**Kick-off: solar four-wheel climbing car kit**

An education brand wants a build-it-yourself climbing car for science lessons from age ten. It will sell the kit under its own name and have it made under contract. Plan for 50,000 kits a year.

What it must do:
- Run on one AA cell (14.5 x 50.5 mm at most), label rating 1.5 V, 0.45 W. In full sun it must also run on light alone over a level floor.
- Climb a 45 mm step of dry wood and come down again. Steering isn't needed.
- Reach at least 80 mm/s on a level floor from the cell.
- Give the class at least three set-ups to compare on the same step, changed by hand without tools.
- Let the solar panel turn at least 12 degrees forward and back from level, and stay there.

Limits:
- 240 mm long and 130 mm wide at most, to suit the box and the test lane.
- 210 g at most, with the cell.
- It survives a child leaning on top with 90 N.
- Toy safety rules apply, including the lead limits for everything a child handles. A cell put in backwards must do no harm.

Building it:
- Children build it with fingers and a small cross-head screwdriver. They don't solder or use liquid glue.
- Wheels must come off and go back on by hand.

Cost: 5 US dollars ex works, packed, without the cell. This is tight for a car that climbs, so question every bought part and every extra mould.

The maker is a plastics moulder with a packing line. Slides in a mould are possible, but each must earn its place. The line can press a small part on against a gauge. It has no time for hand fitting or adjustment.

**Design reasoning**

## What a 45 mm step asks

I take 176 g with the cell, or 1.73 N, and tyres of 56 mm. The riser is taller than the axle height of 28 mm, so the front tyres must pull themselves up a vertical face. Hanging the whole weight on the tyres takes 1.73 N x 28 mm = 48 mN m, and the push against the riser adds to that. For a 50 mm step I estimate 63 mN m and a friction of 1.1, both to be tested. All four wheels must drive.

The other load is the 90 N lean.

## Getting the belly over the edge

A straight frame fails. With axles 157.6 mm apart, the edge stands 8.7 mm above the line between the axles when the rear tyres reach the riser. Bigger wheels would help, but they use up the length limit and need more torque.

I choose two frames that meet in an arch over a centre shaft. An adjuster with a row of holes locks the arch, with one push-in rivet per frame. Settings at 0, 15 and 30 degrees on each side give the class its three set-ups.

Two 34.6 mm helper wheels turn with the centre shaft and pull the belly over. In the flattest setting their rims are 23.2 mm above the floor and the gear case is 25.3 mm up, so an edge under the centre meets the wheels first. Six off-centre holes in each let the class try them as cranks.

## One motor, two axles

| Drive to the axles | For | Against |
|---|---|---|
| Motor on each axle | no long drive | two motors and two gear trains; breaks the cost aim |
| Rubber belts | cheap | must pass 13 N without slipping, so high tension on plain bearings |
| Row of gears | positive | about three idlers per side, each with a shaft |
| **Ladder chains** | positive, low tension | 58 small links |

The arch hinges on the centre shaft itself, so the chain centres never change and no tensioner is needed. With 8-tooth sprockets and 7.6 mm pitch, 30 and 28 links give centres of 83.6 and 76 mm. Each link is 0.05 mm longer than the pitch, which leaves over 1.3 mm of slack per loop.

## Choosing the ratio

A flat-can motor, 20 x 15 x 20 mm, fits the 0.45 W rating. It idles at 6,000 rpm, is rated at 0.6 mN m and stalls at 1.8.

- Train: 36/9 x 40/12 x 38/14 x 40/12 = 120.6.
- Rated torque at the centre shaft, at 60 % efficiency: 0.6 x 120.6 x 0.6 = 43 mN m. At stall it is 130.
- Speed at rated load: 4,000 / 120.6 = 33 rpm, or 97 mm/s.

I estimate 83 mN m at the wheels from a cell at 1.2 V. The step therefore needs a ratio of at least 92, and the speed target allows about 146. The step exceeds the motor's rated load, which is acceptable for seconds.

The train folds back and forth between the centre shaft and one 3 mm pin, 13 mm apart. Pin and motor lie close under the deck, which keeps the case above the helper rims.

## Shafts and bearings a child can assemble

Hexagon bar, 2.9 mm across flats, drives wheels and sprockets without keys or set screws. Its corners run in 3.5 mm brass eyelets with 0.15 mm of play. At 50 rpm ball bearings would add cost and no use.

Under the 90 N lean a rear wheel carries 23.6 N, 22 mm outside its eyelet. That puts 23.6 x 22 / 2.54 = 204 MPa into the axle, which drawn low-carbon steel would take. If the child leans right over one side, the load doubles and the stress reaches about 409 MPa, near that steel's yield point. So the bar is drawn C45, which yields above 500 MPa; that case still needs a test.

Three crush ribs hold each wheel, at an estimated 35 N to pull off.

## Leaning on the arch

The hand meets the panel first, whose 4.9 mm ABS spigot has to be worked out too. The lean puts a moment of 3.54 N m on each side of the hinge. The front rivet sits 31.8 mm from it and takes 111 N in double shear. At its slit section that is 55.5 N / 4.1 mm² = 13.5 MPa, which acetal carries in shear. The load can also bend the slit halves together; that sum is still to be done and may call for a shorter slit. The rear frame has two cross beams under its lugs. I estimate 31 MPa in that frame, close enough to the limit of ABS to need a test, and 35 MPa in the hinge plates. Over one side, a hinge plate's stress doubles too, to about 70 MPa; ABS breaks at about 45 and would leave sharp edges under the child. So the hinge plates are PA6 with 30 % glass, good for about 100 MPa when damp. They hang on ABS trunnions of the gear case, which take the same load. Whether these hold, and whether the rear frame needs deeper beams for that lean, has to be worked out: if the frame's stress doubles as well, it reaches 62 MPa and the ABS breaks.

## Sun, cell and wiring

A 50 x 50 mm panel gives 2 V and 0.3 W. It turns on a spigot, and a wave washer supplies the friction. A three-place switch selects panel, stop or cell, so the panel never charges the cell. Shoulders in the holder keep a reversed cell off the plus contact.

Holder, panel and motor have keyed plugs. The switch comes wired to three sockets that clip under the deck. Under the deck the eleven leads run inside the rails, away from the chains.

## What each piece is made of

| Pieces | Material | Process |
|---|---|---|
| Frames, adjuster, cradle, case, wheels, helper wheels, sprockets, axle spacers | ABS | injection moulded |
| Hinge plates | PA6 with 30 % glass | injection moulded |
| Pinion, first and final gears, spacer ring, rivets, closing chain links | acetal | injection moulded |
| Crown gear, second gear, bushing | PA6 | injection moulded |
| Battery holder | PP, for springy clips | injection moulded |
| Tyres | natural rubber, 40 Shore A | pressed and cured |
| Hexagon shafts | C45 steel, nickel-plated | cut from drawn bar |
| Sleeve | stainless steel 304 | turned |
| Contact spring | spring steel, nickel-plated | coiled |
| Motor, panel, switch, ready-clipped chain strands, eyelets, contacts, pin, O-ring, wave washer, screws, plugs, sockets, adhesive pad, lead tube, cable tie | – | bought |

At 50,000 a year moulding suits the plastic pieces and tyres. Most walls along the draw have 0.8 degrees of draft. Acetal runs against nylon in every mesh of the train. The wheel's tyre tabs are staggered, so its groove needs no slide. One sprocket serves four places, one wheel four, and one closing link both chains.

The sleeve is stainless steel because C360 brass, which turns more easily, holds at least 2.5 % lead, and US rules allow 100 ppm in what a child handles. The C260 brass of eyelets and contacts may by its standard hold 700 ppm, so I order both with a limit of 100 ppm. The child can also touch the solder on the contacts and on the panel's back, so it must be a lead-free grade with the same limit. The 3 mm pin is often cut from leaded steel, so its order needs that limit too.

## Order of building and repair

1. The packing line presses on pinion and sleeve, sets the soldered contacts in the holder, and ties the panel's leads to the cradle.
2. The child lays shafts, gears and motor in the lower case and closes it with three screws.
3. Eyelets, switch, sockets and holder go on the front frame, then the gear case under it.
4. Hinge plates, rear frame, adjuster and rivets follow, then the panel.
5. Axles, sprockets and chains go on, then wheels, tyres and cell.

Wheels pull off by hand to free a chain. Three screws open the case once the frames, adjuster and hinge plates are off it.

## Check against the brief

| Target | Verdict |
|---|---|
| 240 x 130 mm | met: 214 x 115 mm over tyres and wheel noses |
| 210 g | met: 176 g |
| 1.5 V, 0.45 W | met: 1.5 V x 0.3 A at rated load; a 14.5 x 50.5 mm cell fits the 14.9 x 54 mm bay |
| Sun alone, level floor | to be tested; estimate 16 mN m at the wheels |
| 45 mm step, up and down | to be tested in the middle setting; missed in the other two |
| 80 mm/s | met: 97 mm/s at rated load and 1.5 V |
| Three set-ups by hand | three settings met; pulling the barbed rivets with fingers to be tested |
| Panel tilt 12 degrees | range met: 15.7 back, 22.5 forward; holding to be tested |
| 90 N lean | centred: to be tested, after the sums for rivet and spigot; over one side: missed, as the ABS rear frame may break and the trunnions are still to be worked out |
| Reversed cell | met: shoulders stop it 0.6 mm short of the plus contact |
| Lead limits | to be tested: the sleeve is stainless steel, but each lot of eyelets, contacts, pins and solder, the panel's included, must be shown to hold no more than 100 ppm |
| Other toy safety rules | to be tested: edges, chain pinch points, heat at stall |
| Fingers and one screwdriver | to be tested, mainly the eyelets |
| Wheels off by hand | to be tested |
| 5 dollars | not costed; eyelets, one motor and shared moulds serve it, but moulds, slides and bought parts must be priced before release |

To be settled before release:
- The flattest arch should climb 45 mm but come down only about 30. The highest is for straddling and won't climb the step. Question to the buyer: may two of the three set-ups fail the step, for the class to explain why? Until the answer comes, both misses stay open; a no means other hole angles.
- Climbing depends on grip. At a friction of 1.0 I expect only about 20 mm. Below 1.1 on dry wood the tyre compound must change.
- The rear chain hangs 12 mm below the line between its shafts and brushes the edge on the way up. A slow car can catch there, so the rear frame needs a skid beside it.
- There is no slip clutch, so a hard shove by hand can damage the last gear mesh; it needs one unless a sum clears the teeth.

## Still open: a sideways lean

The model that follows has no cure yet for the rear frame and the trunnions when a child leans over one side. Besides those for rivet and spigot, two sums hold up its release: the stress in the rear frame with one side carrying the load, which decides the depth of its beams, and the bending of the split trunnions.

design.py (build123d, millimetres) builds the pieces and their assembly, and ends with product, the parts list, where each made piece names the folder of its shop programs. Its other words: bodies: what moves as one, the first standing still; joins: how the copies of a body hold; joints: a tree, each at 0 in the pose drawn; after: joints that move first; holds_by: the pair that keeps a setting, or hand, or load; lifted: off the floor for this move; stops: copies that meet at the end of a range; couples: gears, screws, belts and cables; rolls: how it runs on the floor; cables: drawn only; order: each copy with the way it comes from, and how far; show: about six seconds of the product at work; set: formed after fitting; comes_out: pulls right out; along: threaded on before the wire is fixed; bends: pressed aside as the other moves; in_place: wound, tied or threaded where it sits; yearly: how many are made in a year; spec: the ratings, loads, sizes and flows of such a product; drives: what moves each axis. Part 1 of 3:

FILE: design.py
"""DIY solar climbing vehicle: one motor, a folded gear train, two ladder chains and four driven wheels under an adjustable arch."""

from math import acos, asin, atan2, cos, degrees, hypot, pi, radians, sin, sqrt, tan

from build123d import *


DRAFT = 0.8
SLOPE = tan(radians(DRAFT))

# Chains and axes. The centre shaft stands at x = 0 and is also the hinge of the arch; the battery end is the front, toward -x.
PITCH, SPROCKET_TEETH = 7.6, 8
FRONT_LINKS, REAR_LINKS = 30, 28
PITCH_R = PITCH / 2 / sin(pi / SPROCKET_TEETH)
FRONT_SPAN, REAR_SPAN = ((links - SPROCKET_TEETH) / 2 * PITCH for links in (FRONT_LINKS, REAR_LINKS))
TYRE_R, SHAFT_Z = 28, 40.5
RISE = SHAFT_Z - TYRE_R
FRONT_X, REAR_X = -sqrt(FRONT_SPAN**2 - RISE**2), sqrt(REAR_SPAN**2 - RISE**2)
CHAIN_Y, CHAIN_PIN_D, CHAIN_INSIDE, CHAIN_PLATE, CHAIN_HIGH = 31.9, 2.2, 4.6, 0.8, 4.2
STUB_D, STUB_END, EYE_PLAY, CHEEK_GAP = 1.8, 4.25, 0.2, 0.1
LINK_SLACK = 0.05  # a link pulled taut is this much longer than the pitch, so each loop has over 1.3 mm of slack on its fixed centres
EYE_X = PITCH + LINK_SLACK - EYE_PLAY / 2
FRONT_TURN, REAR_TURN, SHAFT_TURN = 110, 125, 80
FRONT_CHAIN_TURN, REAR_CHAIN_TURN = 50, 65

# Shafts and plain bearings: hexagon bar, 3.35 over its corners, runs in 3.5 mm eyelets.
HEX, HEX_CORNER, SHAFT_CHAMFER = 2.9, 30, 0.4
HEX_BORE, HEX_BORE_R, HEX_FIT_L = 3, 0.2, 7  # a sliding fit, whose flats carry the torque
CRUSH, CRUSH_RIB_R, CRUSH_RIB_L = 0.07, 0.25, 3  # three short ribs keep a wheel on; it goes on and off with about 35 N
AXLE_L, CENTRE_SHAFT_L = 100, 106
EYELET_BORE, EYELET_D, EYELET_L, EYELET_FLANGE, EYELET_LIP = 3.5, 4.1, 3.5, 5.5, 0.3
EYELET_SEAT = EYELET_D - 0.06  # a light fit that leaves the bore round; the hub outside the flange keeps the eyelet captive
SLEEVE_D, SLEEVE_BORE, SLEEVE_L, SLEEVE_EDGE, SLEEVE_LEAD_IN = 4.2, 3.3, 7.8, 0.1, 0.2  # the maker presses it to its place against a gauge; it is the shoulder of final gear and bushing
HUB_D, HUB_IN, HUB_OUT = 7, 27.6, 41
SPROCKET_W, LOBE_R, LOBE_AT, SPROCKET_RIM, SPROCKET_WEB = 4.4, 2.55, 9.1, 6.9, 1.8
RING_Y = -2.5

# Wheels
WHEEL_Y, WHEEL_W, WHEEL_DISC, RIM_R, RIM_WALL = 52.5, 6.2, 1.6, 24.3, 1.6
SPOKES, SPOKE_RIB, DIMPLE_R, DIMPLE_D = 6, 1.3, 20.5, 1.5
TAB_R, TAB_T, OUTER_TAB, INNER_TAB = 25.7, 1.2, 15, 36
WINDOW_IN, WINDOW_OUT, WINDOW_IN_W, WINDOW_ANGLE = 12.4, 20.7, 5.8, 40
NOSE_H, NOSE_RING_R, NOSE_RING_H, NOSE_RING_ARC, FIN_R, FIN_T, BEAD_R = 5, 5.6, 2.6, 240, 8, 1.4, 8.4
TYRE_W, TYRE_BORE_R = WHEEL_W - 2 * TAB_T - 0.1, RIM_R - 0.6  # stretched 2.5 % onto the rim
TYRE_COMPOUND = "soft natural rubber, 40 Shore A, friction 1.3 on dry wood"  # a 50 mm step asks 1.1
HELPER_Y, HELPER_R, HELPER_FACE_R, HELPER_DISC, HELPER_TREAD, HELPER_STEP = 54, 17.3, 14.6, 1.8, 3.8, 1.8
HELPER_HUB_D, HELPER_HUB_GAP, HELPER_BAR, HELPER_RIB = 6.4, 0.4, 4.8, 1.4  # a bar joins the row of five hubs, and a rib ties the other two to it
SHORT_HUB, STOP_GAP = 7, 2.2  # the outer holes have short hubs; bar and rib end this far from their centres
CRANK_HOLE_D = 2.3
HELPER_FIT_L = 2  # its bores are straight for this length and drafted from there, so that it strips from seven core pins
INNER_CRANKS, OUTER_CRANKS = [(6, 0), (-4.3, 0)], [(12, 0), (-10.3, 0), (0, 8.8), (0, -7.5)]

# Frames, in their own coordinates: x from the axle toward the hinge, z = 0 on the deck.
FRAME_Y, WALL, RAIL_H, NOSE_X, AXLE_DROP = 27, 2, 10.3, -12, 5
RAIL_IN = FRAME_Y - WALL
FRONT_DECK, REAR_DECK = 22, 24.5
FRONT_REACH, REAR_REACH = sqrt(FRONT_SPAN**2 - (FRONT_DECK - AXLE_DROP) ** 2), sqrt(REAR_SPAN**2 - (REAR_DECK - AXLE_DROP) ** 2)
FRONT_SLOPE = degrees(asin(RISE / FRONT_SPAN) + asin((FRONT_DECK - AXLE_DROP) / FRONT_SPAN))
REAR_SLOPE = degrees(asin(RISE / REAR_SPAN) + asin((REAR_DECK - AXLE_DROP) / REAR_SPAN))
FRONT_END, REAR_END = 81.6, 79.9
FLOOR_Z, RAMP_FROM, RAMP_TO = -8.5, 5, 17.5
APRON = [(-9.8, -1.5), (-8.3, -1.5), (-7, -7), (-5.3, FLOOR_Z)]
RIB_PITCH, AXLE_BOSS_Y, AXLE_BOSS_R = 12, 23.3, 3.3
CLAW_X, CLAW_PITCH, CLAWS, CLAW_H = 26, 5, 4, 4.7
SIDE_WINDOW = [(RAMP_FROM + 0.5, RAIL_IN + 1), (RAMP_FROM + 0.5, 19.5), (16.5, 13.6), (28.7, 13.6), (34, 19.8), (34, 22.5), (30.5, RAIL_IN + 1)]
RAMP_WINDOW = [(3, 11), (6, 11), (12.5, 5.5)]
MIDDLE_WINDOW = [(25.2, 5.6), (30, 5.6), (37.5, 13), (39, 13)]
ARC_WINDOW_Y, WINDOW_END = 8.3, 68
DECK_HOLES = [(30.7, 11), (36, 16.5)]
STOP_TAB_X, STOP_TAB_Y, STOP_TAB_H = 36.9, 21.5, 2.8
PEG_X, PEG_Y, PEG_D, PEG_H, POCKET_DEPTH = 75.5, 19, 6.2, 5, 2
LUG_X, LUG_Z, LUG_R, LUG_IN, LUG_OUT, LUG_FOOT, GUSSET_Y, GUSSET_H = 76, 9.3, 3.7, 2.7, 5.2, 71.3, 14, 6
FLAG_X, FLAG_W, FLAG_T, FLAG_H = 19.3, 6, 2.4, 6.5
PILOT, SCREW_HOLE, BOSS_D = 2.4, 3.2, 6
PLATE_SCREW_X, PLATE_SCREW_Y, PLATE_DROP = 64.5, 21.3, 8.5
BEAM_T, FRONT_BEAM_H, REAR_BEAM_H = 1.5, 5, 7.6  # cross beams under the lugs

# Adjuster, panel and cradle, about the centre shaft
SET_STEP, SETTINGS = 15, 3
ARC_SHIFT, ARC_R, ARC_IN_R, ARC_FLANGE, ARC_Y, ARC_WEB, ARC_BOSS_D = 1.5, 36.7, 29, 1.4, 2.5, 2, 5.8
HOOP_W, HOOP_IN, HOOP_UNDER, HOOP_TOP, HOOP_EYE_D, HOOP_THROAT = 7, 24.3, 23.3, 28, 8.2, 4.7
RIVET_D, RIVET_HOLE, RIVET_BARB, RIVET_HEAD_D, RIVET_HEAD_H, RIVET_SINK = 3, 3.15, 3.7, 6, 1.6, 1.4
PIVOT_Z, PIVOT_D, PIVOT_FROM, PIVOT_TO, CRADLE_BOSS_L = 35.1, 7, -4, 3, 9.8
CRADLE_L, CRADLE_W, CRADLE_T, CRADLE_LIFT, PAD, PAD_T = 32, 28, 1.8, 3.7, 25, 0.4
SPIGOT_D, SPIGOT_PLAY, SPIGOT_BORE = 4.9, 0.2, 3.05
WASHER_BORE, WASHER_T, WASHER_FREE = 5.1, 0.5, 0.8  # a two-wave spring at its fitted height: 6 N, 930 MPa and about 10 mN m of friction for the tilt
SPIGOT_END = PIVOT_TO + WASHER_T
PANEL, PANEL_T, PANEL_BOARD, PANEL_BORDER, PANEL_CELLS, PANEL_TILT = 50, 2.1, 1.2, 2.5, 4, -1.5
PANEL_PAD_PITCH = 2.2
TIE_X, TIE_Y, TIE_Z, TIE_POST_D, TIE_POST_END, TIE_T, TIE_W, TIE_SQUEEZE = -10, 14, 1.2, 3, -1, 0.8, 2, 0.2
LEAD_D, TUBE_WALL, TUBE_L = 0.9, 0.5, 4
TIED_R = TIE_POST_D / 2 + (TIE_Z + TIE_W / 2 - TIE_POST_END) * SLOPE
TUBE_SPAN, TUBE_ANGLE = TIED_R + LEAD_D / 2 + TUBE_WALL, 60

# Gear case and gears, about the centre shaft with x along the front deck. Round shaft and motor lie close under the deck,
# which keeps the whole case above the rims of the helper wheels.
MODULE, BACKLASH, PINION_SHIFT, GEAR_SPAN, MOTOR_Z = 0.5, 0.08, 0.3, 13, 8.2
PIN_X = -sqrt(GEAR_SPAN**2 - MOTOR_Z**2)
CASE_Y, CASE_R, CASE_TOP, CASE_WALL, KEEL_X = 15, 12.5, 15.5, 1.5, -18.5
WING_Y, WING_FROM, WING_TO, WING_BOTTOM = 23, -30.3, -11.5, -3
SEAM_FROM, SEAM_TO = -6.8, -3.6  # the seam steps down here, from the motor's axis to the centre shaft's
BARREL_WALL, MOTOR_PLAY, NOSE_TAPER, LEAD_ROOM, HUMP_R, HUMP_Y, BULKHEAD_Y = 1.2, 0.15, 0.5, 1.9, 11.55, 8, 9
CLAMP_RIB_Y, CLAMP_CRUSH = 4.5, 0.04  # the can is shut in with play all round; its flats key it, and four thin ribs give way to a large one
SEAT_Y, TRUNNION_D, TRUNNION_BORE, TRUNNION_Y, SHAFT_WAY = 11.5, 5.6, 5.8, 27.4, 3.7
CASE_SCREWS, WELL_D, WELL_FLOOR, DOWEL_H = [(-23.3, -16, 0.5), (-23.3, 16, 0.5), (7.7, -10.3, -2.8)], 6.2, 2, 0.8
TAIL_X, TAIL_Y, EAR_T = -34, -15, 2
SKIRT_FROM, SKIRT_TO, SKIRT_DROP = -29.6, -21, 4
BUTTON_X, BUTTON_Z, BUTTON_D = -25, -0.2, 3.6
BUTTON_Y = WING_Y + 0.05  # the round boss on each wing stands low enough to strip from the mould
MOTOR_D, MOTOR_FLATS, MOTOR_L, MOTOR_BOSS_D, MOTOR_BOSS_L, MOTOR_SHAFT_D, MOTOR_SHAFT_L = 20, 15, 20, 6, 1.6, 2, 6.4  # 110-size flat can
MOTOR_TAG_Y, MOTOR_TAG_L, MOTOR_X = 5.5, 1.3, PIN_X - 11.8
MOTOR_BACK = MOTOR_X - MOTOR_L
KNURL_D, KNURL_L, KNURL_RIDGES, PINION_BORE = 2.18, 3.5, 12, 1.99  # straight knurl on the motor's shaft
MOTOR_TEETH, MOTOR_SHIFT, CROWN_TEETH = 9, 0.4, 36
STAGES = [(12, 40), (14, 38), (12, 40)]
RATIO = CROWN_TEETH / MOTOR_TEETH * STAGES[0][1] / STAGES[0][0] * STAGES[1][1] / STAGES[1][0] * STAGES[2][1] / STAGES[2][0]
PIN_D, PIN_L, IDLE_PLAY, GEAR_W, PINION_L = 3, 28, 0.12, 2.3, 4.5
SPACER_D, SPACER_L, BUSHING_D, BUSHING_L = 6, 6.5, 5.5, 9.4
COLLAR_H, GATE_R, GATE_WELL_D, GATE_WELL_H = 0.4, 6, 2.6, 0.5  # each gear runs on a collar, and its gate lies sunk in the web
# The mesh pushes the crown gear onto the spacer ring and that onto its seat, as they stand here: contact ratio 1.3, and 1.1 with the rim tipped
CROWN_DISC, CROWN_L, CROWN_IN, CROWN_OUT, CROWN_TOOTH_H, OIL_FILM = 1.5, 7.55, 8.7, 9.9, 1.08, 0.02
CROWN_Y = SPACER_L + COLLAR_H + 2 * OIL_FILM - SEAT_Y
FIRST_Y, FIRST_L, SECOND_Y, SECOND_L, FINAL_Y, FINAL_W, FINAL_L, FINAL_RIM_R = -1, 7.1, 3.5, 7.8, 6.6, 3.6, 4.5, 7.3
EAR_X, EAR_Z = PEG_X - FRONT_REACH, FRONT_DECK - POCKET_DEPTH - WALL
PLATE_IN, PLATE_CHEEK, PLATE_OUT, PLATE_HUB_D = CASE_Y + 0.25, 18.2, 24, 9

# Battery holder for an AA cell (IEC R6), and the selector
HOLDER_X, HOLDER_L, HOLDER_W, HOLDER_H, HOLDER_END, HOLDER_FLOOR, HOLDER_SIDE = 46.3, 59, 17.4, 14.7, 2.2, 1.5, 5
CLIP_L, CLIP_H, CLIP_LIP, RECESS_D, RECESS_DEPTH = 22, 13.1, 6.3, 8, 1.15
LIP_FROM, LIP_TO, CLIP_SLOT = 2.3, 9.7, 1.9  # the floor is whole between the slots under the lips, so the clips hold the cell with about 4 N
CELL_D, CELL_L, CELL_Z, CELL_BAY = 14.3, 50.3, 8.8, 14.9
GUARD_X, GUARD_T, GUARD_PROUD, GUARD_H = 3.3, 1.2, 0.6, 12.5  # a reversed cell stops on these shoulders, short of the plus contact
MARK_X, MARK_Y, MARK_L, MARK_W, MARK_DEPTH = -2.5, 15.5, 5, 1, 0.3  # polarity marks
LEAD_SLOT = [(-1.3, 27.1), (-1.3, 22), (3.6, 16.5), (3.6, 11), (6.9, 11), (6.9, 17), (1.3, 23.3), (1.3, 27.1)]
CONTACT_TAG_L, CONTACT_TAG_W, MINUS_TAG_ANGLE = 8.2, 1.8, -47
HOLDER_SCREW_L, HOLDER_POST_D, HOLDER_POST = 7, 5, 6.1
CONTACT_Y = HOLDER_L / 2 - HOLDER_END
SPRING_D, SPRING_WIRE, SPRING_FREE, SPRING_COILS = 5.5, 0.45, 7, 3
SPRING_L = 2 * (CONTACT_Y - EYELET_LIP) - CELL_L
SWITCH_X, SWITCH_L, SWITCH_W, SWITCH_T, SWITCH_HOLES, SWITCH_STEP, SWITCH_POST = 22.3, 20, 5.7, 0.5, 16, 3.5, 11.5
KNOB, KNOB_H = 3, 7
TAG_Z, BOOT_D, BOOT_L = -8, 2, 3

# The sockets of cell, panel and motor, clipped under the front deck
SOCKET_X, SOCKET_YS, SOCKET_L, SOCKET_W, SOCKET_H, POLE_PITCH = 45.2, (13.5, 20.8, -20.8), 7, 4.3, 3.7, 1.25
PLUG_NOSE, PLUG_W, PLUG_H, PLUG_GRIP, PLUG_KEY = 3.4, 3.2, 2.2, 2.2, 0.8
JAW_FROM, JAW_TO, JAW_T, JAW_BARB = 40.5, 44, 1, 0.4
PLUG_HOLE_X, PLUG_HOLE_L, PLUG_HOLE_W = 52, 4, 5
SOCKET_Z = -WALL - SOCKET_H / 2


def polar(r, angle, x=0.0):
    return x + r * cos(radians(angle)), r * sin(radians(angle))


def both_sides(half):
    """The outline that is symmetric about its x axis."""
    return [*half, *((x, -y) for x, y in reversed(half))]


def outline(points, radius=0.0):
    with BuildSketch() as sketch:
        with BuildLine():
            Polyline(*points, close=True)
        make_face()
        if radius:
            fillet(sketch.vertices(), radius)
    return sketch.sketch


def sector(inner, outer, start, end):
    with BuildSketch() as sketch:
        with BuildLine():
            CenterArc((0, 0), inner, start, end - start)
            CenterArc((0, 0), outer, start, end - start)
            for angle in (start, end):
                Line(polar(inner, angle), polar(outer, angle))
        make_face()
    return sketch.sketch


def wall_of(side_view, section):
    """A drafted wall: its side view in x and z, limited by its section in y and z."""
    with BuildPart() as wall:
        extrude(Plane.XZ * side_view, amount=60, both=True)
        extrude(Plane.YZ * outline(section), amount=120, both=True, mode=Mode.INTERSECT)
    return wall.part


def tapering(y0, y1, root, tip):
    """The section of a wall from y0 to y1 that thins by the draft from its root to its tip."""
    lean = abs(tip - root) * SLOPE
    return [(y0, root), (y1, root), (y1 - lean, tip), (y0 + lean, tip)]


def post(x, y, diameter, root, tip):
    """A round boss or core pin that has this diameter at its tip and grows toward its root."""
    with BuildPart() as boss:
        with Locations(Plane((x, y, root), z_dir=(0, 0, tip - root))):
            Cone(diameter / 2 + abs(tip - root) * SLOPE, diameter / 2, abs(tip - root), align=(Align.CENTER, Align.CENTER, Align.MIN))
    return boss.part


def block(x0, x1, y0, y1, root, tip):
    """A rectangular rib or pocket that has this size at its root and narrows toward its tip."""
    lean = abs(tip - root) * SLOPE
    with BuildPart() as rib:
        for z, less in ((root, 0), (tip, 2 * lean)):
            with BuildSketch(Plane.XY.offset(z)):
                with Locations(((x0 + x1) / 2, (y0 + y1) / 2)):
                    Rectangle(abs(x1 - x0) - less, abs(y1 - y0) - less)
        loft(ruled=True)
    return rib.part


def rod(x, z, diameter, y0, y1):
    """A cylinder across the car."""
    with BuildPart() as cylinder:
        with Locations((x, (y0 + y1) / 2, z)):
            Cylinder(diameter / 2, abs(y1 - y0), rotation=(90, 0, 0))
    return cylinder.part


def turned(points):
    """The solid of revolution of an outline in radius and z."""
    with BuildPart() as solid:
        revolve(Plane.XZ * outline(points), Axis.Z)
    return solid.part


def hex_bore(z0, z1, ribs=True, fit=HEX_FIT_L):
    """A bore for the hexagon shaft, with a lead-in at z0, draft down to where it fits and, at its far end, a crush rib on every second flat."""
    way, drafted = 1 if z1 > z0 else -1, abs(z1 - z0) - 0.5 - fit
    mouth = [(z0 + 0.5 * way, HEX_BORE + 2 * SLOPE * drafted), (z1 - fit * way, HEX_BORE)] if drafted > 0 else [(z0 + 0.5 * way, HEX_BORE)]
    with BuildPart() as bore:
        for z, flats in ((z0, HEX_BORE + 0.6), *mouth, (z1, HEX_BORE)):
            with BuildSketch(Plane.XY.offset(z)) as section:
                RegularPolygon(flats / 2, 6, major_radius=False, rotation=HEX_CORNER)
                fillet(section.vertices(), HEX_BORE_R)
        loft(ruled=True)
        if ribs:
            with BuildSketch(Plane.XY.offset(z1)):
                with PolarLocations(HEX / 2 - CRUSH + CRUSH_RIB_R, 3):
                    Circle(CRUSH_RIB_R)
            extrude(amount=-way * min(CRUSH_RIB_L, abs(z1 - z0) - 0.6), mode=Mode.SUBTRACT)
    return bore.part


# Frames


def half_frame(end, undercut, window_from, side_window_to, claw_count):
    """The +y half of what both frames share: rail, apron, ramp, lattice deck, axle boss and rivet lug."""
    claws = [p for k in range(claw_count) for x in [CLAW_X + k * CLAW_PITCH] for p in ((x - 0.9, -RAIL_H), (x - 0.4, -RAIL_H - CLAW_H), (x + 0.4, -RAIL_H - CLAW_H), (x + 3.4, -RAIL_H))]
    rail = [(NOSE_X, 0), (NOSE_X + 0.2, -6.5), (NOSE_X + 4, -RAIL_H), *claws, (end - RAIL_H * undercut, -RAIL_H), (end, 0)]
    deck = [*APRON, (RAMP_FROM, FLOOR_Z), (RAMP_TO, 0), (end, 0), (end - WALL * undercut, -WALL), (RAMP_TO + 0.6, -WALL), (RAMP_FROM + 0.9, -RAIL_H), (-6, -RAIL_H), (-8.6, -8)]
    with BuildSketch() as lug:
        with BuildLine():
            CenterArc((LUG_X, LUG_Z), LUG_R, 2, 170)
            Polyline((LUG_X + LUG_R * cos(radians(172)), LUG_Z + LUG_R * sin(radians(172))), (LUG_FOOT, 0), (end - 0.1, 0), (LUG_X + LUG_R * cos(radians(2)), LUG_Z + LUG_R * sin(radians(2))))
        make_face()
    with BuildSketch() as axle_boss:
        with BuildLine():
            CenterArc((0, -AXLE_DROP), AXLE_BOSS_R, 0, 180)
            Polyline((-AXLE_BOSS_R, -AXLE_DROP), (-AXLE_BOSS_R - 0.2, FLOOR_Z - 1), (AXLE_BOSS_R + 0.2, FLOOR_Z - 1), (AXLE_BOSS_R, -AXLE_DROP))
        make_face()
    with BuildSketch() as apron_rib:
        with BuildLine():
            ThreePointArc((-8.3, -4), (-4.4, -5.6), (-3, FLOOR_Z - 0.5))
            Polyline((-3, FLOOR_Z - 0.5), (-6.5, FLOOR_Z - 0.5), (-8.3, -4))
        make_face()
    with BuildPart() as half:
        extrude(Plane.XZ * outline(deck), amount=RAIL_IN + 0.5, dir=(0, 1, 0))
        with BuildSketch():
            add(outline(SIDE_WINDOW, 1))
            add(outline(both_sides(RAMP_WINDOW), 1))
            add(outline(both_sides(MIDDLE_WINDOW)))
            add(outline(both_sides([(window_from, ARC_WINDOW_Y - 2), (WINDOW_END, ARC_WINDOW_Y)]), 0.8))
            add(outline([(window_from + 0.5, 13.5), (side_window_to, 17), (side_window_to, RAIL_IN + 2), (window_from + 0.5, RAIL_IN + 2)], 1.2))
            add(outline([(LUG_FOOT + 2.2, LUG_OUT + 0.1), (end - 2, LUG_OUT + 0.1), (end - 2, GUSSET_Y - 2), (LUG_FOOT + 2.2, GUSSET_Y - 2)], 0.5))
            with Locations((0, AXLE_BOSS_Y - 1)):
                Rectangle(2 * AXLE_BOSS_R, 1.4)
            with Locations(*DECK_HOLES):
                Circle(0.8)
        extrude(amount=-RAIL_H - 1, mode=Mode.SUBTRACT)
        add(wall_of(outline(rail), tapering(RAIL_IN, FRAME_Y, 0, -RAIL_H - CLAW_H)))
        add(wall_of(outline([(-9, 0), (-8.9, -3), (-7, FLOOR_Z - 0.5), (RAMP_FROM + 0.3, FLOOR_Z - 0.5), (RAMP_FROM + 0.2, 0)]), [(RAIL_IN - 0.15, FLOOR_Z - 0.5), (RAIL_IN + 1, FLOOR_Z - 0.5), (RAIL_IN + 1, 0), (RAIL_IN, 0)]))
        add(wall_of(axle_boss.sketch, tapering(AXLE_BOSS_Y, RAIL_IN + 1, FLOOR_Z - 1, 0)))
        for y in (0, RIB_PITCH):
            add(wall_of(apron_rib.sketch, tapering(y - 0.7, y + 0.7, FLOOR_Z - 0.5, -3.8)))
        add(block(STOP_TAB_X - 0.7, STOP_TAB_X + 0.7, STOP_TAB_Y - 2.8, STOP_TAB_Y + 2.8, 0, STOP_TAB_H))
        add(wall_of(lug.sketch, tapering(LUG_IN, LUG_OUT + 0.1, 0, LUG_Z + LUG_R)))
        for x0, x1 in ((LUG_FOOT, LUG_FOOT + 2.2), (end - 2, end - 0.1)):
            lean = 0.7 if x0 == LUG_FOOT else 0.1
            back = (end - 0.1 - LUG_X - LUG_R) * GUSSET_H / LUG_Z if x0 > LUG_FOOT else 0.1
            add(wall_of(outline([(x0, 0), (x1, 0), (x1 - back, GUSSET_H), (x0 + lean, GUSSET_H)]), [(LUG_OUT - 0.5, 0), (GUSSET_Y, 0), (LUG_OUT - 0.5, GUSSET_H + 0.4)]))
        add(rod(0, -AXLE_DROP, EYELET_SEAT, AXLE_BOSS_Y - 0.2, FRAME_Y + 1), mode=Mode.SUBTRACT)
        add(rod(LUG_X, LUG_Z, RIVET_HOLE, 0, LUG_OUT + 1), mode=Mode.SUBTRACT)
        split(bisect_by=Plane.XZ, keep=Keep.BOTTOM)
    return half.part


def peg(root):
    """The closed, pointed screw boss that stands on the deck."""
    r = PEG_D / 2
    return Pos(PEG_X, PEG_Y) * turned([(0, root), (r + (PEG_H - root) * SLOPE, root), (r, PEG_H - 1.1), (r - 0.8, PEG_H - 0.3), (0, PEG_H)])


def barb_room(side):
    """The counterbore for the rivet's barb. The lug under the rivet's head keeps its whole thickness to bear on."""
    return rod(LUG_X, LUG_Z, RIVET_BARB + 0.3, side * (LUG_OUT - RIVET_SINK), side * (LUG_OUT + 1))


def socket_jaws():
    """Two barbed jaws under the deck, about y = 0"""
    w, under = SOCKET_W / 2 + 0.03, -WALL - SOCKET_H - 0.03
    tip, lean = under - 1.2, (WALL + SOCKET_H) * SLOPE
    with BuildPart() as jaws:
        add(wall_of(outline(tapering(JAW_FROM, JAW_TO, -1, tip)),
                    [(w + lean, -1), (w + JAW_T + 0.2, -1), (w + JAW_T, tip), (w + 0.3, tip), (w - JAW_BARB, under - 0.3), (w - JAW_BARB, under), (w, under)]))
        mirror(about=Plane.XZ)
    return jaws.part


def make_front_frame():
    floor, tail, tail_end = -POCKET_DEPTH - WALL, (FRONT_REACH + TAIL_X, TAIL_Y), MOTOR_Z + EAR_T - FRONT_DECK
    with BuildPart() as frame:
        add(half_frame(FRONT_END, SLOPE, HOLDER_X + HOLDER_W / 2, WINDOW_END, CLAWS))
        add(block(PEG_X - 5.3, FRONT_END - 0.1, GUSSET_Y - 1.5, RAIL_IN + 1, -1, floor))
        add(block(PEG_X - 3.7, FRONT_END - 1.8, GUSSET_Y + 0.2, RAIL_IN - 0.3, 0, -POCKET_DEPTH), mode=Mode.SUBTRACT)
        add(peg(-POCKET_DEPTH))
        add(post(PEG_X, PEG_Y, PILOT - 0.1, floor, PEG_H - 1.6), mode=Mode.SUBTRACT)
        add(post(SWITCH_X, SWITCH_HOLES / 2, 4.4, -1, -SWITCH_POST))
        for end in (0, -SWITCH_POST):
            add(post(SWITCH_X, SWITCH_HOLES / 2, 1.7, end, -SWITCH_POST / 2), mode=Mode.SUBTRACT)
        mirror(about=Plane.XZ)
        add(block(FRONT_END - 0.2 - BEAM_T, FRONT_END - 0.2, -RAIL_IN - 0.8, RAIL_IN + 0.8, -1, -FRONT_BEAM_H))
        add(barb_room(-1), mode=Mode.SUBTRACT)
        with Locations((SWITCH_X, 0)):
            Box(SWITCH_W + 0.3, SWITCH_L + 0.3, 2 * SWITCH_T, mode=Mode.SUBTRACT)
            Box(SWITCH_W + 0.3, 2 * MIDDLE_WINDOW[0][1], 3 * WALL, mode=Mode.SUBTRACT)
        add(post(HOLDER_X, 0, HOLDER_POST_D, -1, -HOLDER_POST))
        add(post(*tail, BOSS_D, -1, tail_end))
        with BuildSketch():
            with Locations((HOLDER_X, 0)):
                Circle(0.95)
        extrude(amount=-HOLDER_POST, mode=Mode.SUBTRACT)
        for end in (0, tail_end):
            add(post(*tail, PILOT - 0.1, end, tail_end / 2), mode=Mode.SUBTRACT)
        with BuildSketch():
            with Locations(*(((JAW_FROM + JAW_TO) / 2, y) for y in SOCKET_YS)):
                Rectangle(JAW_TO - JAW_FROM + 0.2, SOCKET_W + 0.3)
            with Locations((PLUG_HOLE_X, SOCKET_YS[0])):
                RectangleRounded(PLUG_HOLE_L, PLUG_HOLE_W, 0.5)
        extrude(amount=-WALL, mode=Mode.SUBTRACT)
        with Locations(*((0, y) for y in SOCKET_YS)):
            add(socket_jaws())
    return frame.part


def make_rear_frame():
    # Its deck repeats the lattice of the front frame
    bosses = ((PEG_X, PEG_Y, PEG_H - 1.6), (PLATE_SCREW_X, PLATE_SCREW_Y, -1.4))
    with BuildPart() as frame:
        add(half_frame(REAR_END, tan(radians(REAR_SLOPE)), 44, 58, 0))
        add(peg(-1))
        for x, y, _ in bosses:
            add(post(x, y, BOSS_D - 0.4, -1, -PLATE_DROP))
            add(block(x - 1.1, x + 1.1, y + 2, RAIL_IN + 1, -1, 0.2 - PLATE_DROP))
        add(block(PLATE_SCREW_X + 2, PEG_X - 1, PEG_Y + 0.2, PEG_Y + 2, -1, 0.2 - PLATE_DROP))
        add(block(PEG_X, REAR_END - 0.6, PEG_Y - 2.4, PEG_Y + 0.95, -1, 0.05 - REAR_BEAM_H))
        for x, y, top in bosses:
            add(post(x, y, PILOT - 0.1, -PLATE_DROP, top), mode=Mode.SUBTRACT)
        mirror(about=Plane.XZ)
        for x in (LUG_FOOT + 0.6, REAR_END - 2.05):
            add(block(x, x + BEAM_T, -PEG_Y - 1, PEG_Y + 1, -1, -REAR_BEAM_H))
        add(barb_room(1), mode=Mode.SUBTRACT)
        add(block(FLAG_X - FLAG_W / 2, FLAG_X + FLAG_W / 2, -FLAG_T / 2, FLAG_T / 2, -1.5, FLAG_H))
    return frame.part


def hinge_plate():
    """The bracket that hangs one side of the rear frame on a trunnion of the gear case"""
    top = REAR_DECK - PLATE_DROP
    pin, screw = PEG_X - REAR_REACH, PLATE_SCREW_X - REAR_REACH
    x0, x1, cheek = screw - 3.8, pin + 3, PLATE_CHEEK - 1.8
    with BuildPart() as plate:
        extrude(Plane.XZ.offset(-cheek) * outline([(-3.5, -1.5), (4, 0), (x1, top - WALL), (x1, top), (x0, top), (x0, top - WALL)]), amount=PLATE_CHEEK - cheek, dir=(0, 1, 0))
        add(wall_of(outline([(x0, top - WALL), (x1, top - WALL), (x1, top), (x0, top)]), [(cheek, top - WALL - 0.1), (PLATE_OUT, top - WALL + 0.1), (PLATE_OUT, top), (cheek, top)]) & Rot(-90, 0, 0) * block(x0, x1, 0, -2 * top, PLATE_CHEEK, PLATE_OUT))
        for end in (PLATE_IN, PLATE_OUT):
            add(Rot(-90, 0, 0) * post(0, 0, PLATE_HUB_D + (2 * SLOPE * (PLATE_OUT - 2 * PLATE_CHEEK + PLATE_IN) if end == PLATE_IN else 0), PLATE_CHEEK, end))
        add(Rot(-90, 0, 0) * post(0, 0, TRUNNION_BORE, PLATE_IN, PLATE_OUT), mode=Mode.SUBTRACT)
        add(post(pin, PEG_Y, PILOT - 0.15, top, top + 3))
        with Locations((screw, PLATE_SCREW_Y, top)):
            Cylinder(SCREW_HOLE / 2, 2 * WALL + 0.4, mode=Mode.SUBTRACT)
    return plate.part


def make_left_hinge_plate():
    with BuildPart() as plate:
        add(hinge_plate())
    return plate.part


def make_right_hinge_plate():
    with BuildPart() as plate:
        mirror(hinge_plate(), about=Plane.XZ)
    return plate.part


# Adjuster and panel

FRONT_PIN_R, REAR_PIN_R = hypot(LUG_X - FRONT_REACH, FRONT_DECK + LUG_Z), hypot(LUG_X - REAR_REACH, REAR_DECK + LUG_Z)
FRONT_PIN_ANGLE = degrees(atan2(FRONT_DECK + LUG_Z, LUG_X - FRONT_REACH)) + FRONT_SLOPE
REAR_PIN_ANGLE = degrees(atan2(REAR_DECK + LUG_Z, REAR_REACH - LUG_X)) - REAR_SLOPE
ARC_HOLES = [*(polar(FRONT_PIN_R, FRONT_PIN_ANGLE + k * SET_STEP) for k in range(-1, SETTINGS)), *(polar(REAR_PIN_R, REAR_PIN_ANGLE - k * SET_STEP) for k in range(SETTINGS + 1))]
ARC_FROM, ARC_TO = REAR_PIN_ANGLE - SETTINGS * SET_STEP - 3, FRONT_PIN_ANGLE + (SETTINGS - 1) * SET_STEP + 4


def make_adjuster():
    w, crown = HOOP_W / 2, FRAME_Y * SLOPE
    with BuildSketch() as leg:
        Circle(HOOP_EYE_D / 2)
        add(outline([(-w, 0), (w, 0), (w, HOOP_UNDER + 1), (-w, HOOP_UNDER + 1)]))
        Circle(TRUNNION_BORE / 2, mode=Mode.SUBTRACT)
        mouth = [(HOOP_THROAT / 2, 0), (HOOP_THROAT / 2, -2.3), (HOOP_THROAT / 2 + 0.7, -3.3), (HOOP_THROAT / 2 + 0.7, -6)]
        add(outline([*mouth, *((-x, z) for x, z in reversed(mouth))]), mode=Mode.SUBTRACT)
        with Locations((0, TRUNNION_BORE / 2 + 1.5)):
            SlotOverall(8, 3.6, rotation=90, mode=Mode.SUBTRACT)
    with BuildPart() as bar:
        for y, more in ((0, crown), (FRAME_Y, 0)):
            with BuildSketch(Plane.XZ.offset(-y)):
                add(outline([(-w - more, HOOP_UNDER), (w + more, HOOP_UNDER), (w + more, HOOP_TOP + more), (-w - more, HOOP_TOP + more)]))
        loft(ruled=True)
        fillet(bar.faces().sort_by(Axis.Y)[-1].edges().sort_by(Axis.Z)[-1], 2.5)
        fillet(bar.faces().sort_by(Axis.Z)[-1].edges().sort_by(SortBy.LENGTH)[-2:], 0.8)
    with BuildPart() as gusset:
        for y, half, top in ((0, 1.1, PIVOT_Z - PIVOT_D / 2 + 0.4), (19, 0.8, HOOP_TOP)):
            with BuildSketch(Plane.XZ.offset(-y)):
                add(outline([(-half, HOOP_TOP - 1), (half, HOOP_TOP - 1), (half, top), (-half, top)]))
        loft(ruled=True)
    with BuildPart() as adjuster:
        add(bar.part)
        add(gusset.part)
        add(wall_of(leg.sketch, [(HOOP_IN + 0.3, -6), (FRAME_Y, -6), (FRAME_Y, HOOP_UNDER + 1), (HOOP_IN, HOOP_UNDER + 1)]))
        with BuildSketch(Plane.XZ):
            with Locations((ARC_SHIFT, 0)):
                add(sector(ARC_IN_R, ARC_R, ARC_FROM, ARC_TO))
        extrude(amount=-ARC_WEB / 2)
        with BuildSketch(Plane.XZ):
            with Locations((ARC_SHIFT, 0)):
                add(sector(ARC_R - ARC_FLANGE, ARC_R, ARC_FROM, ARC_TO))
            with Locations(*ARC_HOLES):
                Circle(ARC_BOSS_D / 2)
            add(outline([(-1.8, HOOP_TOP - 1), (1.8, HOOP_TOP - 1), (1.8, PIVOT_Z), (-1.8, PIVOT_Z)]))
        extrude(amount=-ARC_Y)
        mirror(about=Plane.XZ)
        add(block(1.7 - w, w - 1.7, 0.4 - HOOP_IN, HOOP_IN - 0.4, HOOP_UNDER, HOOP_TOP - 1.7), mode=Mode.SUBTRACT)
        for end in (PIVOT_FROM, PIVOT_TO):
            add(Rot(-90, 0, 0) * post(0, -PIVOT_Z, PIVOT_D + 2 * SLOPE * (-PIVOT_FROM - abs(end)), 0, end))
        add(rod(0, PIVOT_Z, SPIGOT_D + SPIGOT_PLAY, PIVOT_FROM, PIVOT_TO), mode=Mode.SUBTRACT)
        for x, z in ARC_HOLES:
            add(rod(x, z, RIVET_HOLE, -ARC_Y, ARC_Y), mode=Mode.SUBTRACT)
    return adjuster.part


def make_rivet():
    """A push pin with a split, barbed tip, and a bevel under its head for a fingernail. z = 0 is under its head."""
    r, length = RIVET_D / 2, 2 * LUG_OUT
    neck = RIVET_SINK - length - 0.1
    with BuildPart() as rivet:
        add(turned([(0, RIVET_HEAD_H), (RIVET_HEAD_D / 2 - 0.5, RIVET_HEAD_H), (RIVET_HEAD_D / 2, RIVET_HEAD_H - 0.4), (RIVET_HEAD_D / 2, 0.6), (RIVET_HEAD_D / 2 - 0.9, 0), (r, 0), (r, neck), (RIVET_BARB / 2, neck - 0.35), (RIVET_BARB / 2, neck - 0.55), (r - 0.1, -length), (0, -length)]))
        with Locations(*((0, side * (r + 0.7), neck - RIVET_SINK / 2) for side in (-1, 1))):
            Box(2 * RIVET_D, 2, RIVET_SINK, mode=Mode.SUBTRACT)
        extrude(Plane.XZ * outline([(-0.5, -length), (0.5, -length), (0.5, 6 - length), (-0.5, 6 - length)]), amount=RIVET_D, both=True, mode=Mode.SUBTRACT)
    return rivet.part


def make_cradle():
    """The panel's seat, about its pivot. The pivot's screw is driven home on the end of the spigot, which sets the height of the wave washer."""
    r, end, top = PIVOT_D / 2, PIVOT_FROM - CRADLE_BOSS_L, CRADLE_LIFT + CRADLE_T
    with BuildSketch() as ear:
        with BuildLine():
            CenterArc((0, 0), r, 180, 180)
            Polyline((r, 0), (r + 0.1, CRADLE_LIFT + 0.5), (-r - 0.1, CRADLE_LIFT + 0.5), (-r, 0))
        make_face()
    with BuildPart() as cradle:
        with BuildSketch(Plane.XY.offset(CRADLE_LIFT)):
            RectangleRounded(CRADLE_L, CRADLE_W, 5)
            with Locations((TIE_X, TIE_Y)):
                Circle(TIE_POST_D / 2 + 0.2)
            with Locations((0, PIVOT_FROM)):
                Rectangle(SPIGOT_D + 1.2, SPIGOT_END - PIVOT_FROM + 0.6, align=(Align.CENTER, Align.MIN), mode=Mode.SUBTRACT)
        extrude(amount=CRADLE_T)
        add(wall_of(ear.sketch, [(end, CRADLE_LIFT + 0.5), (PIVOT_FROM, CRADLE_LIFT + 0.5), (PIVOT_FROM, -r), (end + 0.15, -r)]))
        add(block(CRADLE_T - r, r - CRADLE_T, end + CRADLE_T, PIVOT_FROM - CRADLE_T, top, PILOT / 2 + CRADLE_T), mode=Mode.SUBTRACT)
        add(rod(0, 0, SPIGOT_D, PIVOT_FROM, SPIGOT_END))
        chamfer(cradle.edges().filter_by(GeomType.CIRCLE).filter_by(lambda edge: abs(edge.radius - SPIGOT_D / 2) < 0.01).sort_by(Axis.Y)[-1], 0.15)
        add(post(TIE_X, TIE_Y, TIE_POST_D, CRADLE_LIFT, TIE_POST_END))
        add(Rot(-90, 0, 0) * post(0, 0, PILOT - 0.1, PIVOT_FROM, end + 1.2), mode=Mode.SUBTRACT)
        add(rod(0, 0, SPIGOT_BORE, PIVOT_FROM, SPIGOT_END), mode=Mode.SUBTRACT)
    return cradle.part


def make_pad():
    with BuildPart() as pad:
        Box(PAD, PAD, PAD_T, align=(Align.CENTER, Align.CENTER, Align.MIN))
    return pad.part


def make_panel():
    """Four cells in series on a board, each with its ribbon, under resin that runs down to the board's edge. Two solder pads lie below."""
    field, top, (x, y) = PANEL - 2 * PANEL_BORDER, PANEL_T - 0.1, polar(TUBE_SPAN, TUBE_ANGLE, TIE_X)
    cell = field / PANEL_CELLS
    with BuildPart() as panel:
        for z, side, corner in ((0, PANEL, 0.4), (PANEL_BOARD, PANEL, 0.4), (top - 0.25, PANEL - PANEL_BORDER + 0.5, 0.7), (top, field + 0.6, 1)):
            with BuildSketch(Plane.XY.offset(z)):
                RectangleRounded(side, side, corner)
        loft(ruled=True)
        for width, gap, height in ((field, 0.5, 0.1), (1.6, 0.8, 0.25)):
            with BuildSketch(Plane.XY.offset(top)):
                with GridLocations(0, cell, 1, PANEL_CELLS):
                    Rectangle(width, cell - gap)
            extrude(amount=height)
        with BuildSketch():
            with Locations(Pos(x, TIE_Y + y) * Rot(0, 0, TUBE_ANGLE)):
                with GridLocations(0, PANEL_PAD_PITCH, 1, 2):
                    Circle(0.8)
        extrude(amount=-0.5)
    return panel.part


# Gear case


def seam_side(way):
    """All that lies above (1) or below (-1) the seam."""
    with BuildPart() as side:
        extrude(Plane.XZ * outline([(-90, MOTOR_Z), (SEAM_FROM, MOTOR_Z), (SEAM_TO, 0), (60, 0), (60, 60 * way), (-90, 60 * way)]), amount=60, both=True)
    return side.part


def sides(half_width, way):
    """The section of a box of the upper (1) or lower (-1) half, which is widest at the seam."""
    root = 0 if way > 0 else MOTOR_Z
    return tapering(-half_width, half_width, root, root + 30 * way)


def motor_section(more):
    """The motor's round can and its two flats, grown all round."""
    with BuildSketch() as section:
        Circle(MOTOR_D / 2 + more)
        Rectangle(MOTOR_FLATS + 2 * more, 2 * MOTOR_D, mode=Mode.INTERSECT)
    return section.sketch


def ends(x0, x1, z0, z1):
    """The side view of a box that is longest at the height of the motor's axis."""
    up, down = (z1 - MOTOR_Z) * SLOPE, (MOTOR_Z - z0) * SLOPE
    return outline([(x0, MOTOR_Z), (x0 + down, z0), (x1 - down, z0), (x1, MOTOR_Z), (x1 - up, z1), (x0 + up, z1)])


def case_shell(way, depth):
    """Gear room with its round keel, wings, the hump over the round shaft's gears, and the motor's barrel with its bevelled nose:
    the outside at depth 0, the room within at depth 1."""
    less, thin = depth * CASE_WALL, depth * BARREL_WALL
    r, top, keel = CASE_R - less, CASE_TOP - less, (KEEL_X + 0.3 * less, WING_BOTTOM + less)
    tangent = degrees(atan2(keel[1], keel[0]) + acos(r / hypot(*keel)))
    with BuildSketch() as room:
        with BuildLine():
            CenterArc((0, 0), r, tangent, -tangent)
            Polyline((r, 0), (r - 0.15, top - 5), (r - 1.8, top - 3), (SEAM_TO, top), (keel[0], top), keel, polar(r, tangent))
        make_face()
    more, bevel = MOTOR_PLAY + BARREL_WALL - thin, MOTOR_BACK + depth * NOSE_TAPER
    nose, face = MOTOR_BACK - LEAD_ROOM - BARREL_WALL + thin, MOTOR_X + 2 * MOTOR_PLAY + CASE_WALL - less
    with BuildPart() as barrel:
        for x, grown in ((nose, more - bevel + nose), (bevel, more), (face, more)):
            with BuildSketch(Plane((x, 0, MOTOR_Z), x_dir=(0, 0, -1), z_dir=(1, 0, 0))):
                add(motor_section(grown))
        loft(ruled=True)
        extrude(Plane.XZ * ends(nose, face, -CASE_R, 2 * CASE_R), amount=CASE_Y, both=True, mode=Mode.INTERSECT)
    with BuildPart() as shell:
        add(wall_of(room.sketch, sides(CASE_Y - less, way)))
        add(wall_of(ends(WING_FROM + less, WING_TO - less, WING_BOTTOM + less, top), sides(WING_Y - less, way)))
        add(barrel.part)
        if way > 0:
            add(wall_of(Pos(PIN_X, MOTOR_Z) * sector(1, HUMP_R - thin, 10, 170), sides(HUMP_Y - thin, way)))
    return shell.part


def case_half(way):
    """What the upper (1) and the lower (-1) half share: shell, shaft seats, the bulkhead for the motor's boss, the ribs that steady its can, trunnions and tail ear."""
    far, flat = 20 * way, MOTOR_Z + way * MOTOR_FLATS / 2
    with BuildPart() as room:
        add(case_shell(way, 1))
        for side in (-1, 1):
            for x0, x1, seam in ((WING_TO - CASE_WALL - 0.6, SEAM_FROM, MOTOR_Z), (SEAM_TO, 5, 0)):
                add(block(x0, x1, side * (SEAT_Y - abs(far - seam) * SLOPE), side * (CASE_Y + 1), far, seam), mode=Mode.SUBTRACT)
        lean = abs(far - MOTOR_Z) * SLOPE
        add(block(MOTOR_X + MOTOR_PLAY - lean, MOTOR_X + CASE_WALL - 0.1 + lean, -BULKHEAD_Y, BULKHEAD_Y, far, MOTOR_Z), mode=Mode.SUBTRACT)
        for y in (-CLAMP_RIB_Y, CLAMP_RIB_Y):
            add(block(MOTOR_BACK + 3, WING_FROM - 1, y - 0.4, y + 0.4, flat + way, flat - way * CLAMP_CRUSH), mode=Mode.SUBTRACT)
    with BuildPart() as half:
        add(case_shell(way, 0))
        add(rod(0, 0, TRUNNION_D, -TRUNNION_Y, TRUNNION_Y))
        with BuildSketch(Plane.XY.offset(MOTOR_Z)):
            with Locations((TAIL_X + 1, TAIL_Y + 1)):
                RectangleRounded(BOSS_D + 3, BOSS_D + 3, 3)
        extrude(amount=way * EAR_T)
        add(room.part, mode=Mode.SUBTRACT)
        add(seam_side(way), mode=Mode.INTERSECT)
        add(rod(0, 0, SHAFT_WAY, -TRUNNION_Y, TRUNNION_Y), mode=Mode.SUBTRACT)
        add(rod(0, 0, EYELET_SEAT, EYELET_LIP - EYELET_L - SEAT_Y, SEAT_Y + EYELET_L - EYELET_LIP), mode=Mode.SUBTRACT)
        add(rod(PIN_X, MOTOR_Z, PIN_D + 0.04, -PIN_L / 2 - 0.05, PIN_L / 2 + 0.05), mode=Mode.SUBTRACT)
        with Locations((MOTOR_X + 1, 0, MOTOR_Z)):
            Cylinder(MOTOR_BOSS_D / 2 + 0.03, 3, rotation=(0, 90, 0), mode=Mode.SUBTRACT)
        # The motor's two leads leave side by side through this notch, which pinches them; its tags stay inside
        with Locations((MOTOR_BACK - LEAD_ROOM / 2, -MOTOR_D / 2, MOTOR_Z)):
            Box(2 * LEAD_D, 6, LEAD_D - 0.1, mode=Mode.SUBTRACT)
        with Locations((TAIL_X, TAIL_Y, MOTOR_Z)):
            Cylinder(SCREW_HOLE / 2, 2 * EAR_T, mode=Mode.SUBTRACT)
    return half.part


def make_upper_case():
    roof, ear_under = CASE_TOP - CASE_WALL, EAR_Z - EAR_T
    with BuildPart() as case:
        add(case_half(1))
        for x, y, head in CASE_SCREWS:
            top, foot = roof + 0.3 if x < 0 else roof - 1.6, head + WELL_FLOOR
            add(post(x, y, BOSS_D - 0.3, top, foot))
            if x > 0:
                add(block(x - 1.5, x + 1.5, y, 1 - CASE_Y, top - 0.2, 0))
                add(block(x, CASE_R - 1.2, y - 1.5, y + 1.5, top - 1.2, 0))
            add(post(x, y, PILOT - 0.15, foot, top - 1), mode=Mode.SUBTRACT)
        ear = wall_of(outline([(EAR_X - 3.9, 0), (EAR_X + 3, 0), (EAR_X + 2.75, EAR_Z), (EAR_X - 3.65, EAR_Z)]),
                      [(CASE_Y - 0.8, 0), (CASE_Y, 0), (CASE_Y + 0.2, ear_under), (PEG_Y + 3.3, ear_under), (PEG_Y + 3.25, EAR_Z), (CASE_Y - 1.7, EAR_Z), (CASE_Y - 1.8, roof + 0.5), (CASE_Y - 0.8, roof + 0.5)]) & seam_side(1)
        drop, ledge = MOTOR_Z - SKIRT_DROP, MOTOR_Z + 2.3
        skirt = wall_of(ends(SKIRT_FROM, SKIRT_TO, drop, ledge),
                        [(WING_Y - 1, MOTOR_Z), (WING_Y + 0.05, MOTOR_Z), (WING_Y + 0.15, drop), (WING_Y + 1.15, drop), (WING_Y + 1.25, MOTOR_Z), (WING_Y + 1.2, ledge), (WING_Y - 1, ledge)])
        for feature in (ear, skirt):
            add(feature)
            mirror(feature, about=Plane.XZ)
        with Locations(*((EAR_X, side * PEG_Y, EAR_Z) for side in (-1, 1))):
            Cylinder(SCREW_HOLE / 2, 2 * EAR_T, mode=Mode.SUBTRACT)
        with Locations((HOLDER_X - FRONT_REACH, 0, MOTOR_Z + MOTOR_FLATS / 2)):
            Cylinder(HOLDER_POST_D / 2 + 0.2, 4, mode=Mode.SUBTRACT)
    return case.part


def make_lower_case():
    with BuildPart() as case:
        add(case_half(-1))
        for x, y, head in CASE_SCREWS:
            joint = head + WELL_FLOOR
            add(post(x, y, WELL_D + 2.2, -CASE_R, joint + DOWEL_H) & case_shell(-1, 0.6))
            if x > 0:
                add(block(x, CASE_R, y, -CASE_Y, 0, -CASE_R) & case_shell(-1, 0.6))
            add(post(x, y, WELL_D, -CASE_R - 2, head), mode=Mode.SUBTRACT)
            with Locations((x, y, joint + DOWEL_H)):
                Cylinder(BOSS_D / 2 - 0.05, 2 * DOWEL_H, mode=Mode.SUBTRACT)
                Cylinder(SCREW_HOLE / 2, 4 * WELL_FLOOR, mode=Mode.SUBTRACT)
        for side in (-1, 1):
            add(rod(BUTTON_X, BUTTON_Z, BUTTON_D, side * (WING_Y - CASE_WALL / 2), side * BUTTON_Y))
    return case.part

# Gear train


def spur(teeth, shift):
    """An involute outline of 20 deg with a tooth on its x axis."""
    pressure = radians(20)
    r = MODULE * teeth / 2
    base, root, tip = r * cos(pressure), r + MODULE * (shift - 1.25), r + MODULE * (shift + (0.85 if shift > 0 else 1))
    thick = MODULE * (pi / 2 + 2 * shift * tan(pressure)) - BACKLASH / 2
    half = lambda at: degrees(thick / 2 / r + tan(pressure) - pressure - tan(a := acos(min(base / at, 1))) + a)
    foot = max(base, root)
    with BuildSketch() as gear:
        with BuildLine():
            for k in range(teeth):
                middle = 360 * k / teeth
                for way in (-1, 1):
                    ThreePointArc(*(polar(at, middle + way * half(at)) for at in (foot, (foot + tip) / 2, tip)))
                    if root < foot:
                        Line(polar(root, middle + way * half(foot)), polar(foot, middle + way * half(foot)))
                Line(polar(tip, middle - half(tip)), polar(tip, middle + half(tip)))
                Line(polar(root, middle + half(foot)), polar(root, middle + 360 / teeth - half(foot)))
        make_face()
    return gear.sketch


def round_bore(diameter, length, mouth=0.0):
    r = diameter / 2
    return turned([(0, mouth), (r + 0.3, mouth), (r, mouth + 0.3), (r, length), (0, length)])


def collar(diameter):
    """The thrust face on the back of a gear."""
    return post(0, 0, diameter, 0, -COLLAR_H)


def gate_well():
    return post(GATE_R, 0, GATE_WELL_D, 0, GATE_WELL_H)


def make_pinion():
    with BuildPart() as pinion:
        extrude(spur(MOTOR_TEETH, MOTOR_SHIFT), amount=PINION_L, dir=(0, 0, 1))
        add(round_bore(PINION_BORE, PINION_L), mode=Mode.SUBTRACT)
    return pinion.part


def make_crown_gear():
    with BuildPart() as tooth:
        for at, root_w, tip_w in ((CROWN_IN, 0.95, 0.38), (CROWN_OUT - 0.05, 1.5, 0.3)):
            with BuildSketch(Plane.YZ.offset(at)):
                add(outline([(-root_w / 2, CROWN_DISC), (root_w / 2, CROWN_DISC), (tip_w / 2, CROWN_DISC + CROWN_TOOTH_H), (-tip_w / 2, CROWN_DISC + CROWN_TOOTH_H)]))
        loft(ruled=True)
    with BuildPart() as crown:
        Cylinder(CROWN_OUT + 0.05, CROWN_DISC, align=(Align.CENTER, Align.CENTER, Align.MIN))
        with PolarLocations(0, CROWN_TEETH):
            add(tooth.part)
        extrude(spur(STAGES[0][0], PINION_SHIFT), amount=CROWN_L, dir=(0, 0, 1))
        add(collar(SPACER_D))
        add(gate_well(), mode=Mode.SUBTRACT)
        add(round_bore(PIN_D + IDLE_PLAY, CROWN_L, -COLLAR_H), mode=Mode.SUBTRACT)
    return crown.part


def compound_gear(wheel_teeth, pinion_teeth, length, shaft):
    with BuildPart() as gear:
        extrude(spur(wheel_teeth, -PINION_SHIFT), amount=GEAR_W, dir=(0, 0, 1))
        extrude(spur(pinion_teeth, PINION_SHIFT), amount=length, dir=(0, 0, 1))
        add(collar(shaft + 2))
        add(gate_well(), mode=Mode.SUBTRACT)
        add(round_bore(shaft + IDLE_PLAY, length, -COLLAR_H), mode=Mode.SUBTRACT)
    return gear.part


def make_first_gear():
    return compound_gear(STAGES[0][1], STAGES[1][0], FIRST_L, SLEEVE_D)


def make_second_gear():
    return compound_gear(STAGES[1][1], STAGES[2][0], SECOND_L, PIN_D)


def make_final_gear():
    with BuildPart() as gear:
        extrude(spur(STAGES[2][1], -PINION_SHIFT), amount=FINAL_W, dir=(0, 0, 1))
        add(post(0, 0, 2 * FINAL_RIM_R, FINAL_W, GEAR_W), mode=Mode.SUBTRACT)
        add(post(0, 0, HUB_D, 0, FINAL_L))
        add(collar(SLEEVE_D + 1.8))
        add(gate_well(), mode=Mode.SUBTRACT)
        add(hex_bore(-COLLAR_H, FINAL_L, ribs=False), mode=Mode.SUBTRACT)
    return gear.part


def distance_tube(outside, bore, length):
    with BuildPart() as tube:
        add(post(0, 0, outside - 2 * SLOPE * length, 0, length))
        add(round_bore(bore, length), mode=Mode.SUBTRACT)
    return tube.part


def make_spacer_ring():
    return distance_tube(SPACER_D, PIN_D + IDLE_PLAY, SPACER_L)


def make_bushing():
    return distance_tube(BUSHING_D, EYELET_BORE, BUSHING_L)


def make_axle_spacer():
    with BuildPart() as spacer:
        add(distance_tube(HUB_D, EYELET_BORE + 0.1, HUB_OUT - HUB_IN))
        add(post(0, 0, EYELET_BORE + 0.1, HUB_OUT - HUB_IN, 2), mode=Mode.SUBTRACT)
    return spacer.part


def make_motor():
    """The can and end cap of the motor, behind its front face at z = 0."""
    with BuildPart() as motor:
        extrude(motor_section(0), amount=-MOTOR_L)
        chamfer(motor.faces().sort_by(Axis.Z)[0].edges(), 0.8)
        fillet(motor.faces().sort_by(Axis.Z)[-1].edges(), 0.5)
        with Locations((0, 0, -MOTOR_L - 1)):
            Cylinder(MOTOR_BOSS_D / 2, MOTOR_L + 1 + MOTOR_BOSS_L, align=(Align.CENTER, Align.CENTER, Align.MIN))
        with Locations((0, 0, 1 - MOTOR_L)):
            Cylinder(MOTOR_SHAFT_D / 2 + 0.03, 2 * MOTOR_L, align=(Align.CENTER, Align.CENTER, Align.MIN), mode=Mode.SUBTRACT)
        with Locations(*((0, side * MOTOR_TAG_Y, -MOTOR_L - MOTOR_TAG_L / 2) for side in (-1, 1))):
            Box(0.4, 1.8, MOTOR_TAG_L)
    return motor.part


def make_motor_shaft():
    r = MOTOR_SHAFT_D / 2
    with BuildPart() as shaft:
        add(turned([(0, 1.05 - MOTOR_L), (r, 1.05 - MOTOR_L), (r, MOTOR_SHAFT_L - 0.3), (r - 0.3, MOTOR_SHAFT_L), (0, MOTOR_SHAFT_L)]))
        with BuildSketch(Plane.XY.offset(MOTOR_SHAFT_L - 0.5)):
            with PolarLocations(0, KNURL_RIDGES):
                add(outline([(r - 0.05, -0.17), (KNURL_D / 2, 0), (r - 0.05, 0.17)]))
        extrude(amount=-KNURL_L)
    return shaft.part


# Shafts, sprockets, chains and wheels


def hex_shaft(length):
    corner, tip = HEX / sqrt(3) + 0.1, HEX / sqrt(3) - SHAFT_CHAMFER
    with BuildPart() as shaft:
        with BuildSketch():
            RegularPolygon(HEX / 2, 6, major_radius=False)
        extrude(amount=length / 2, both=True)
        add(turned([(0, -length / 2), (tip, -length / 2), (corner, corner - tip - length / 2), (corner, length / 2 - corner + tip), (tip, length / 2), (0, length / 2)]), mode=Mode.INTERSECT)
    return shaft.part


def make_axle():
    return hex_shaft(AXLE_L)


def make_centre_shaft():
    return hex_shaft(CENTRE_SHAFT_L)


def make_sleeve():
    with BuildPart() as sleeve:
        Cylinder(SLEEVE_D / 2, SLEEVE_L, align=(Align.CENTER, Align.CENTER, Align.MIN))
        chamfer(sleeve.edges().filter_by(GeomType.CIRCLE).sort_by(Axis.Z)[-1], SLEEVE_EDGE)
        Hole(SLEEVE_BORE / 2)
        chamfer(sleeve.edges().filter_by(GeomType.CIRCLE).group_by(Axis.Z)[-1].sort_by(SortBy.RADIUS)[0], SLEEVE_LEAD_IN)
    return sleeve.part


def make_round_shaft():
    with BuildPart() as pin:
        Cylinder(PIN_D / 2, PIN_L, align=(Align.CENTER, Align.CENTER, Align.MIN))
        chamfer(pin.edges().filter_by(GeomType.CIRCLE), 0.3)
    return pin.part


def make_eyelet():
    """z = 0 is under its flange."""
    with BuildPart() as eyelet:
        add(turned([(EYELET_BORE / 2, EYELET_LIP), (EYELET_FLANGE / 2, EYELET_LIP), (EYELET_FLANGE / 2, 0), (EYELET_D / 2, 0), (EYELET_D / 2, EYELET_LIP - EYELET_L), (EYELET_BORE / 2, EYELET_LIP - EYELET_L)]))
    return eyelet.part


def make_ring():
    with BuildPart() as ring:
        Torus(2, 0.5)
    return ring.part
